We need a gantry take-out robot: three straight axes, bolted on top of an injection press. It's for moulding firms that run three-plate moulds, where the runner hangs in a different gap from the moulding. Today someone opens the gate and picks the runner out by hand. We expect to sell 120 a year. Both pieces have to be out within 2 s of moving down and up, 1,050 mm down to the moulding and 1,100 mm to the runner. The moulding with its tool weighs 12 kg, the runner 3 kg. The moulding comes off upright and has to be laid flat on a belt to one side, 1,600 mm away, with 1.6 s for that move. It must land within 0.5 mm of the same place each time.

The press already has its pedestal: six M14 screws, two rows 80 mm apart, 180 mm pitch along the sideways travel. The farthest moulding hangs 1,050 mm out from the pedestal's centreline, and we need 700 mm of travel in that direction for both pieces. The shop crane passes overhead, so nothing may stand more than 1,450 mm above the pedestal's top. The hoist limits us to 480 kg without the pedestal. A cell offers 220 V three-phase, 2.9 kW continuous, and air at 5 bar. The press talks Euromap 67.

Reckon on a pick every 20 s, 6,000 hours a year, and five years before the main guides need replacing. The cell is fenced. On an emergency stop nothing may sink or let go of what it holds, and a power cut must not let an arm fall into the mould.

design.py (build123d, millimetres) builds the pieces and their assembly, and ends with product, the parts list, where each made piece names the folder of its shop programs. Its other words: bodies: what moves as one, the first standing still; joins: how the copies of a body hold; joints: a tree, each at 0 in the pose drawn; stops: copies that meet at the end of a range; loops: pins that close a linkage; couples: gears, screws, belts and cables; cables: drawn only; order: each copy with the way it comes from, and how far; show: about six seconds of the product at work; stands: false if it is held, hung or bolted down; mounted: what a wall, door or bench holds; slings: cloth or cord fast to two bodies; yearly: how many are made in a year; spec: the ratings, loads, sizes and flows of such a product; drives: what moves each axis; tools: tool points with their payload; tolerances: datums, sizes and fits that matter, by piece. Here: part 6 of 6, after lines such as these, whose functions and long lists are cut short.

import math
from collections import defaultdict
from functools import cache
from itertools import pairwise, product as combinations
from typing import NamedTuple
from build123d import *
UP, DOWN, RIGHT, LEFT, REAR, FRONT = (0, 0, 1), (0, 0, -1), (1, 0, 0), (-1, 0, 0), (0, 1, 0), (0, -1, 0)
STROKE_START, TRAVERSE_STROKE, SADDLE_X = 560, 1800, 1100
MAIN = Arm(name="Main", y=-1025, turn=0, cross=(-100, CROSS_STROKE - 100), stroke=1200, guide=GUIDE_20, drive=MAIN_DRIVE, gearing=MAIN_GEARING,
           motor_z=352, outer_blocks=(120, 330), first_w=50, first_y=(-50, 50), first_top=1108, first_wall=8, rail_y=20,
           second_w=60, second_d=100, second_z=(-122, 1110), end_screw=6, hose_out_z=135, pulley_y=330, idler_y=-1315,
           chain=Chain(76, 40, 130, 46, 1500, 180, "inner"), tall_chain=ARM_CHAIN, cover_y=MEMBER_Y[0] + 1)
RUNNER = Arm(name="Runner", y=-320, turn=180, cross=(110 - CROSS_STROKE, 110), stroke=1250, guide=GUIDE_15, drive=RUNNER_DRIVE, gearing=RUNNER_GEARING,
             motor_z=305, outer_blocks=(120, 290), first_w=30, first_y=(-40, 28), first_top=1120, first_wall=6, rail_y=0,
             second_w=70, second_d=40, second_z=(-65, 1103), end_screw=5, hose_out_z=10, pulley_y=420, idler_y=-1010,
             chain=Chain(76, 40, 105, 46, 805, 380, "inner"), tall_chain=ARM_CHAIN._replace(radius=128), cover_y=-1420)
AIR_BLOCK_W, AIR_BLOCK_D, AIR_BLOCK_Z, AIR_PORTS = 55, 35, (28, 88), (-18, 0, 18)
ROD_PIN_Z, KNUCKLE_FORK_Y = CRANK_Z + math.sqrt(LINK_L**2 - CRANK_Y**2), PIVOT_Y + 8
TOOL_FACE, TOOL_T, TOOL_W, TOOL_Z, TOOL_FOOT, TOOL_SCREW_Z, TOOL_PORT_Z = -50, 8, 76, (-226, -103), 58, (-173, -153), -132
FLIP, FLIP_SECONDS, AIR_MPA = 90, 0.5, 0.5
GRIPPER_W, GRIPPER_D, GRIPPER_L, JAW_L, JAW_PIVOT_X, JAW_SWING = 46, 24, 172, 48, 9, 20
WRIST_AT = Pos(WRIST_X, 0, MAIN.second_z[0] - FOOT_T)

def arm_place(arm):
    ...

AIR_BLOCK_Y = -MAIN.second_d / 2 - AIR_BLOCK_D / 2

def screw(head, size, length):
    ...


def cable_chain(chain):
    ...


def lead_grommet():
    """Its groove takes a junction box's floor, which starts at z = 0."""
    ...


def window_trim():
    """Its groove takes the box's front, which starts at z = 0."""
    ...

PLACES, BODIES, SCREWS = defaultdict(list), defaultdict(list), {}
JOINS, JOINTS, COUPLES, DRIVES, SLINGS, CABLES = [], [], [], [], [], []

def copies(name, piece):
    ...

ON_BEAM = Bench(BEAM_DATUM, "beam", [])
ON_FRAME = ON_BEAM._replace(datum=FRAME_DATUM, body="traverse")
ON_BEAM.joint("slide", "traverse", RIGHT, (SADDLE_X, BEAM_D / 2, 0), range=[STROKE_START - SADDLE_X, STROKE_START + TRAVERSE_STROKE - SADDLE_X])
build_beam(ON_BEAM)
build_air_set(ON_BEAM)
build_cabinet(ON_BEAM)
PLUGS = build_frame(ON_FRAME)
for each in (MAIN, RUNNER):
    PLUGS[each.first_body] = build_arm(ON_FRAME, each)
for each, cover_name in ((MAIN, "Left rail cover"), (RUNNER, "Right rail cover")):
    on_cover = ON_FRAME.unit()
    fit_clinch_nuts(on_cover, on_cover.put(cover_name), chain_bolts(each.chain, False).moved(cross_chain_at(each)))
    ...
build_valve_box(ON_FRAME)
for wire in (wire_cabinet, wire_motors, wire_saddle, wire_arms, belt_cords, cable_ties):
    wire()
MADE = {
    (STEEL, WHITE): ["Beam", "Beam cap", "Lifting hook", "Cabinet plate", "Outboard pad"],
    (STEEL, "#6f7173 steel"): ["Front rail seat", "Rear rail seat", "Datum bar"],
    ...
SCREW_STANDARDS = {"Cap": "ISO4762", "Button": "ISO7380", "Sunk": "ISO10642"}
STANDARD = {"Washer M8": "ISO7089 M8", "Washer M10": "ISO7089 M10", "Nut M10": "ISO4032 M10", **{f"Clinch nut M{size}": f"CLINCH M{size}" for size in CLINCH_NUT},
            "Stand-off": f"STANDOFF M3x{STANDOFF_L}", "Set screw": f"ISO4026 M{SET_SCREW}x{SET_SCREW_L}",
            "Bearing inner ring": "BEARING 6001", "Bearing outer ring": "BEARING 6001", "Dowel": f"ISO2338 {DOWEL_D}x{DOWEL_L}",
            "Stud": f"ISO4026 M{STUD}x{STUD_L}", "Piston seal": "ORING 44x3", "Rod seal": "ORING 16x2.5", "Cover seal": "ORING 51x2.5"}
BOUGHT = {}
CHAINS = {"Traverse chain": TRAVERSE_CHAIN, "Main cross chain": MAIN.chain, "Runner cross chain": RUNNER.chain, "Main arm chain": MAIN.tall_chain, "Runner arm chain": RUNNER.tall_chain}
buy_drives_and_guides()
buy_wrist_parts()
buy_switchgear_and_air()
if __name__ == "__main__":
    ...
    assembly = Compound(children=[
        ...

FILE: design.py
        *copies("Lead grommet", lead_grommet()),  # Lead grommet
        *copies("Window trim", window_trim()),  # Window trim
        *copies("Traverse chain", cable_chain(CHAINS["Traverse chain"])),  # Traverse chain
        *copies("Button screw M3x10", screw("Button", 3, 10)),  # Button screw M3x10
        *copies("Button screw M4x6", screw("Button", 4, 6)),  # Button screw M4x6
        *copies("Button screw M4x8", screw("Button", 4, 8)),  # Button screw M4x8
        *copies("Button screw M4x10", screw("Button", 4, 10)),  # Button screw M4x10
        *copies("Button screw M4x12", screw("Button", 4, 12)),  # Button screw M4x12
        *copies("Button screw M5x8", screw("Button", 5, 8)),  # Button screw M5x8
        *copies("Button screw M5x10", screw("Button", 5, 10)),  # Button screw M5x10
        *copies("Button screw M5x20", screw("Button", 5, 20)),  # Button screw M5x20
        *copies("Button screw M6x10", screw("Button", 6, 10)),  # Button screw M6x10
        *copies("Button screw M6x12", screw("Button", 6, 12)),  # Button screw M6x12
        *copies("Button screw M6x16", screw("Button", 6, 16)),  # Button screw M6x16
        *copies("Button screw M8x20", screw("Button", 8, 20)),  # Button screw M8x20
        *copies("Button screw M8x40", screw("Button", 8, 40)),  # Button screw M8x40
        *copies("Cap screw M3x25", screw("Cap", 3, 25)),  # Cap screw M3x25
        *copies("Cap screw M4x8", screw("Cap", 4, 8)),  # Cap screw M4x8
        *copies("Cap screw M4x10", screw("Cap", 4, 10)),  # Cap screw M4x10
        *copies("Cap screw M4x12", screw("Cap", 4, 12)),  # Cap screw M4x12
        *copies("Cap screw M4x16", screw("Cap", 4, 16)),  # Cap screw M4x16
        *copies("Cap screw M4x20", screw("Cap", 4, 20)),  # Cap screw M4x20
        *copies("Cap screw M4x30", screw("Cap", 4, 30)),  # Cap screw M4x30
        *copies("Cap screw M4x35", screw("Cap", 4, 35)),  # Cap screw M4x35
        *copies("Cap screw M5x10", screw("Cap", 5, 10)),  # Cap screw M5x10
        *copies("Cap screw M5x12", screw("Cap", 5, 12)),  # Cap screw M5x12
        *copies("Cap screw M5x14", screw("Cap", 5, 14)),  # Cap screw M5x14
        *copies("Cap screw M5x16", screw("Cap", 5, 16)),  # Cap screw M5x16
        *copies("Cap screw M5x20", screw("Cap", 5, 20)),  # Cap screw M5x20
        *copies("Cap screw M5x25", screw("Cap", 5, 25)),  # Cap screw M5x25
        *copies("Cap screw M5x30", screw("Cap", 5, 30)),  # Cap screw M5x30
        *copies("Cap screw M5x35", screw("Cap", 5, 35)),  # Cap screw M5x35
        *copies("Cap screw M5x60", screw("Cap", 5, 60)),  # Cap screw M5x60
        *copies("Cap screw M6x12", screw("Cap", 6, 12)),  # Cap screw M6x12
        *copies("Cap screw M6x20", screw("Cap", 6, 20)),  # Cap screw M6x20
        *copies("Cap screw M6x25", screw("Cap", 6, 25)),  # Cap screw M6x25
        *copies("Cap screw M6x30", screw("Cap", 6, 30)),  # Cap screw M6x30
        *copies("Cap screw M6x55", screw("Cap", 6, 55)),  # Cap screw M6x55
        *copies("Cap screw M8x16", screw("Cap", 8, 16)),  # Cap screw M8x16
        *copies("Cap screw M8x25", screw("Cap", 8, 25)),  # Cap screw M8x25
        *copies("Cap screw M8x30", screw("Cap", 8, 30)),  # Cap screw M8x30
        *copies("Cap screw M10x25", screw("Cap", 10, 25)),  # Cap screw M10x25
        *copies("Cap screw M10x30", screw("Cap", 10, 30)),  # Cap screw M10x30
        *copies("Cap screw M10x40", screw("Cap", 10, 40)),  # Cap screw M10x40
        *copies("Cap screw M10x50", screw("Cap", 10, 50)),  # Cap screw M10x50
        *copies("Sunk screw M5x25", screw("Sunk", 5, 25)),  # Sunk screw M5x25
        *copies("Sunk screw M6x16", screw("Sunk", 6, 16)),  # Sunk screw M6x16
        *copies("Sunk screw M6x20", screw("Sunk", 6, 20)),  # Sunk screw M6x20
        *copies("Sunk screw M6x25", screw("Sunk", 6, 25)),  # Sunk screw M6x25
        *copies("Sunk screw M6x30", screw("Sunk", 6, 30)),  # Sunk screw M6x30
    ])

ON_MAIN_ARM = ON_FRAME.at(arm_place(MAIN))
TOOL_POINT = ON_MAIN_ARM.at(WRIST_AT).spot(0, TOOL_FACE, sum(TOOL_Z) / 2)
product = {
    "name": "Servo traverse take-out robot with two telescopic arms",
    "yearly": 120,
    "pieces": {
        **{name: {"folder": name.lower().replace(" ", "_"), "material": material, "finish": finish} for (material, finish), names in MADE.items() for name in names},
        **{name: {"bought": f"{SCREW_STANDARDS[bolts.head]} M{bolts.size}x{bolts.length}"} for name, bolts in SCREWS.items()},
        **{name: {"bought": standard} for name, standard in STANDARD.items()},
        **BOUGHT,
    },
    "bodies": dict(BODIES),
    "joins": JOINS,
    "joints": JOINTS,
    "stops": [{"joint": "flip", "at": 0, "between": ["Piston bumper-1", "Wrist barrel-1"]}, {"joint": "flip", "at": FLIP, "between": ["Piston bumper-2", "Foot plate-1"]}],
    "loops": [{"between": ["link", "piston"], "at": ON_MAIN_ARM.at(WRIST_AT).spot(0, 0, ROD_PIN_Z), "axis": list(RIGHT)}],
    "couples": COUPLES,
    "slings": SLINGS,
    "drives": DRIVES,
    # Before they are coated, the members are screwed to the saddle, set parallel by their ribs, and reamed with it for the dowels; the three are numbered as a set
    "tolerances": {"together": [["Saddle", "Left member"], ["Saddle", "Right member"]]},
    "tools": [{"on": "Tool plate-1", "at": TOOL_POINT, "payload_kg": 12},
              {"on": "Gripper-1", "at": ON_FRAME.at(arm_place(RUNNER)).spot(0, 0, RUNNER.second_z[0] - GRIPPER_L - JAW_L + 12), "payload_kg": 3}],
    # 220 V three-phase, 16 A: mains socket, breaker, noise filter, two contactors in series, terminal strip, five servo drives.
    # Earth: a screw of its own on the back plate, one for cabinet and beam, and a core in each motor cable for the moving frames. The plug is the main switch.
    # 24 V, 10 A: power supply behind the breaker, to the controller, safety relay, interface board, press board and fan, and by a signal cable to the valve board.
    #   The two brakes (0.5 and 0.4 A) are fed through the safety relay's delayed contact and the brake relays, which their drives switch; the dump valve through its instant contact.
    # Traverse and main lift motors: 750 W drives (5 A, 15 A peak). Cross motors and runner lift: 400 W drives (2.6 A, 8 A peak).
    #   Each has a 4 x 1.5 mm2 motor cable and a shielded encoder cable; the lift motors' cables carry a pair from the brake relays.
    #   Each drive's chopper feeds a braking resistor of its own by a pair of 1.5 mm2 silicone leads; its case is earthed through the stand-offs in the cabinet's wall.
    # Stop circuit (category 1): the buttons on the pendant and on the press, and the fence's gate at the gate socket, reach the safety relay on two channels.
    #   At once it opens the dump valve, and the drives brake every axis to rest in 0.3 s; after 0.5 s it drops both contactors and the brakes.
    #   Without power the drives short their windings. The fence is the guard of the open belts and racks.
    # Interface board: the valve board's 16 signals and the pressure switch on opto inputs, outputs to the valve board, and through the relay module's dry contacts to the press.
    # Press board: the twelve Euromap 67 signals, which the press switches to +24 V, on opto inputs.
    # Valve board: a limit switch at each end of the traverse and of both cross axes (one of each is also the home switch), the vacuum switch and the gripper's sensor;
    #   from each carriage's sensor box its arm-up and its lower limit switch, and the switch between the carriages; from the tool connector the wrist's two reed switches
    #   and the tool's sensor. The main arm goes down into the mould only with the tool upright. Out: the valves for wrist, gripper, vacuum and blow-off.
    # Air, 0.5 MPa: coupler, filter regulator, two 10 mm hoses to the manifold's galleries, one of them through the dump valve; 6 mm hoses to the wrist's two flow controls
    #   and to the gripper, whose closing line has its own regulator. Pilot check valves hold wrist and jaws where they stand when the air is dumped or lost.
    # Vacuum: generator, air block, tool connector, coupler, port in the tool plate.
    "cables": CABLES,
    "order": ON_BEAM.steps,
    "show": [
        {"move": {"traverse": STROKE_START - SADDLE_X, "main cross": 250, "runner cross": -120, "near jaw": JAW_SWING, "far jaw": JAW_SWING}, "seconds": 0.9},
        {"move": {"main lift": -MAIN.stroke / 2, "runner lift": -RUNNER.stroke / 2}, "seconds": 0.9},
        {"move": {"main cross": 420, "runner cross": -40, "near jaw": 0, "far jaw": 0}, "seconds": 0.4},
        {"move": {"main lift": 0, "runner lift": 0, "main cross": 250}, "seconds": 0.9},
        {"move": {"traverse": 560, "main cross": 0, "runner cross": -400, "flip": FLIP}, "seconds": 1.3},
        {"move": {"main lift": -450, "near jaw": JAW_SWING, "far jaw": JAW_SWING}, "seconds": 0.7},
        {"move": {"traverse": 0, "main lift": 0, "runner cross": 0, "flip": 0, "near jaw": 0, "far jaw": 0}, "seconds": 1.1},
    ],
    "stands": False,
    "mounted": ["Beam-1"],  # on the pedestal, which stays with the press
    "spec": {"grams": 415000, "volts": 220, "watts": 2900, "loads": [{"on": "Tool plate-1", "newtons": 120, "way": list(DOWN), "at": TOOL_POINT}],
             "flows": [{"of": "air", "bar": 10 * AIR_MPA, "bore": 2, "in": ON_MAIN_ARM.spot(x, AIR_BLOCK_Y, AIR_BLOCK_Z[1] + 14), "out": ON_MAIN_ARM.spot(x, AIR_BLOCK_Y, AIR_BLOCK_Z[0] - 14)}
                       for x in AIR_PORTS]},
}
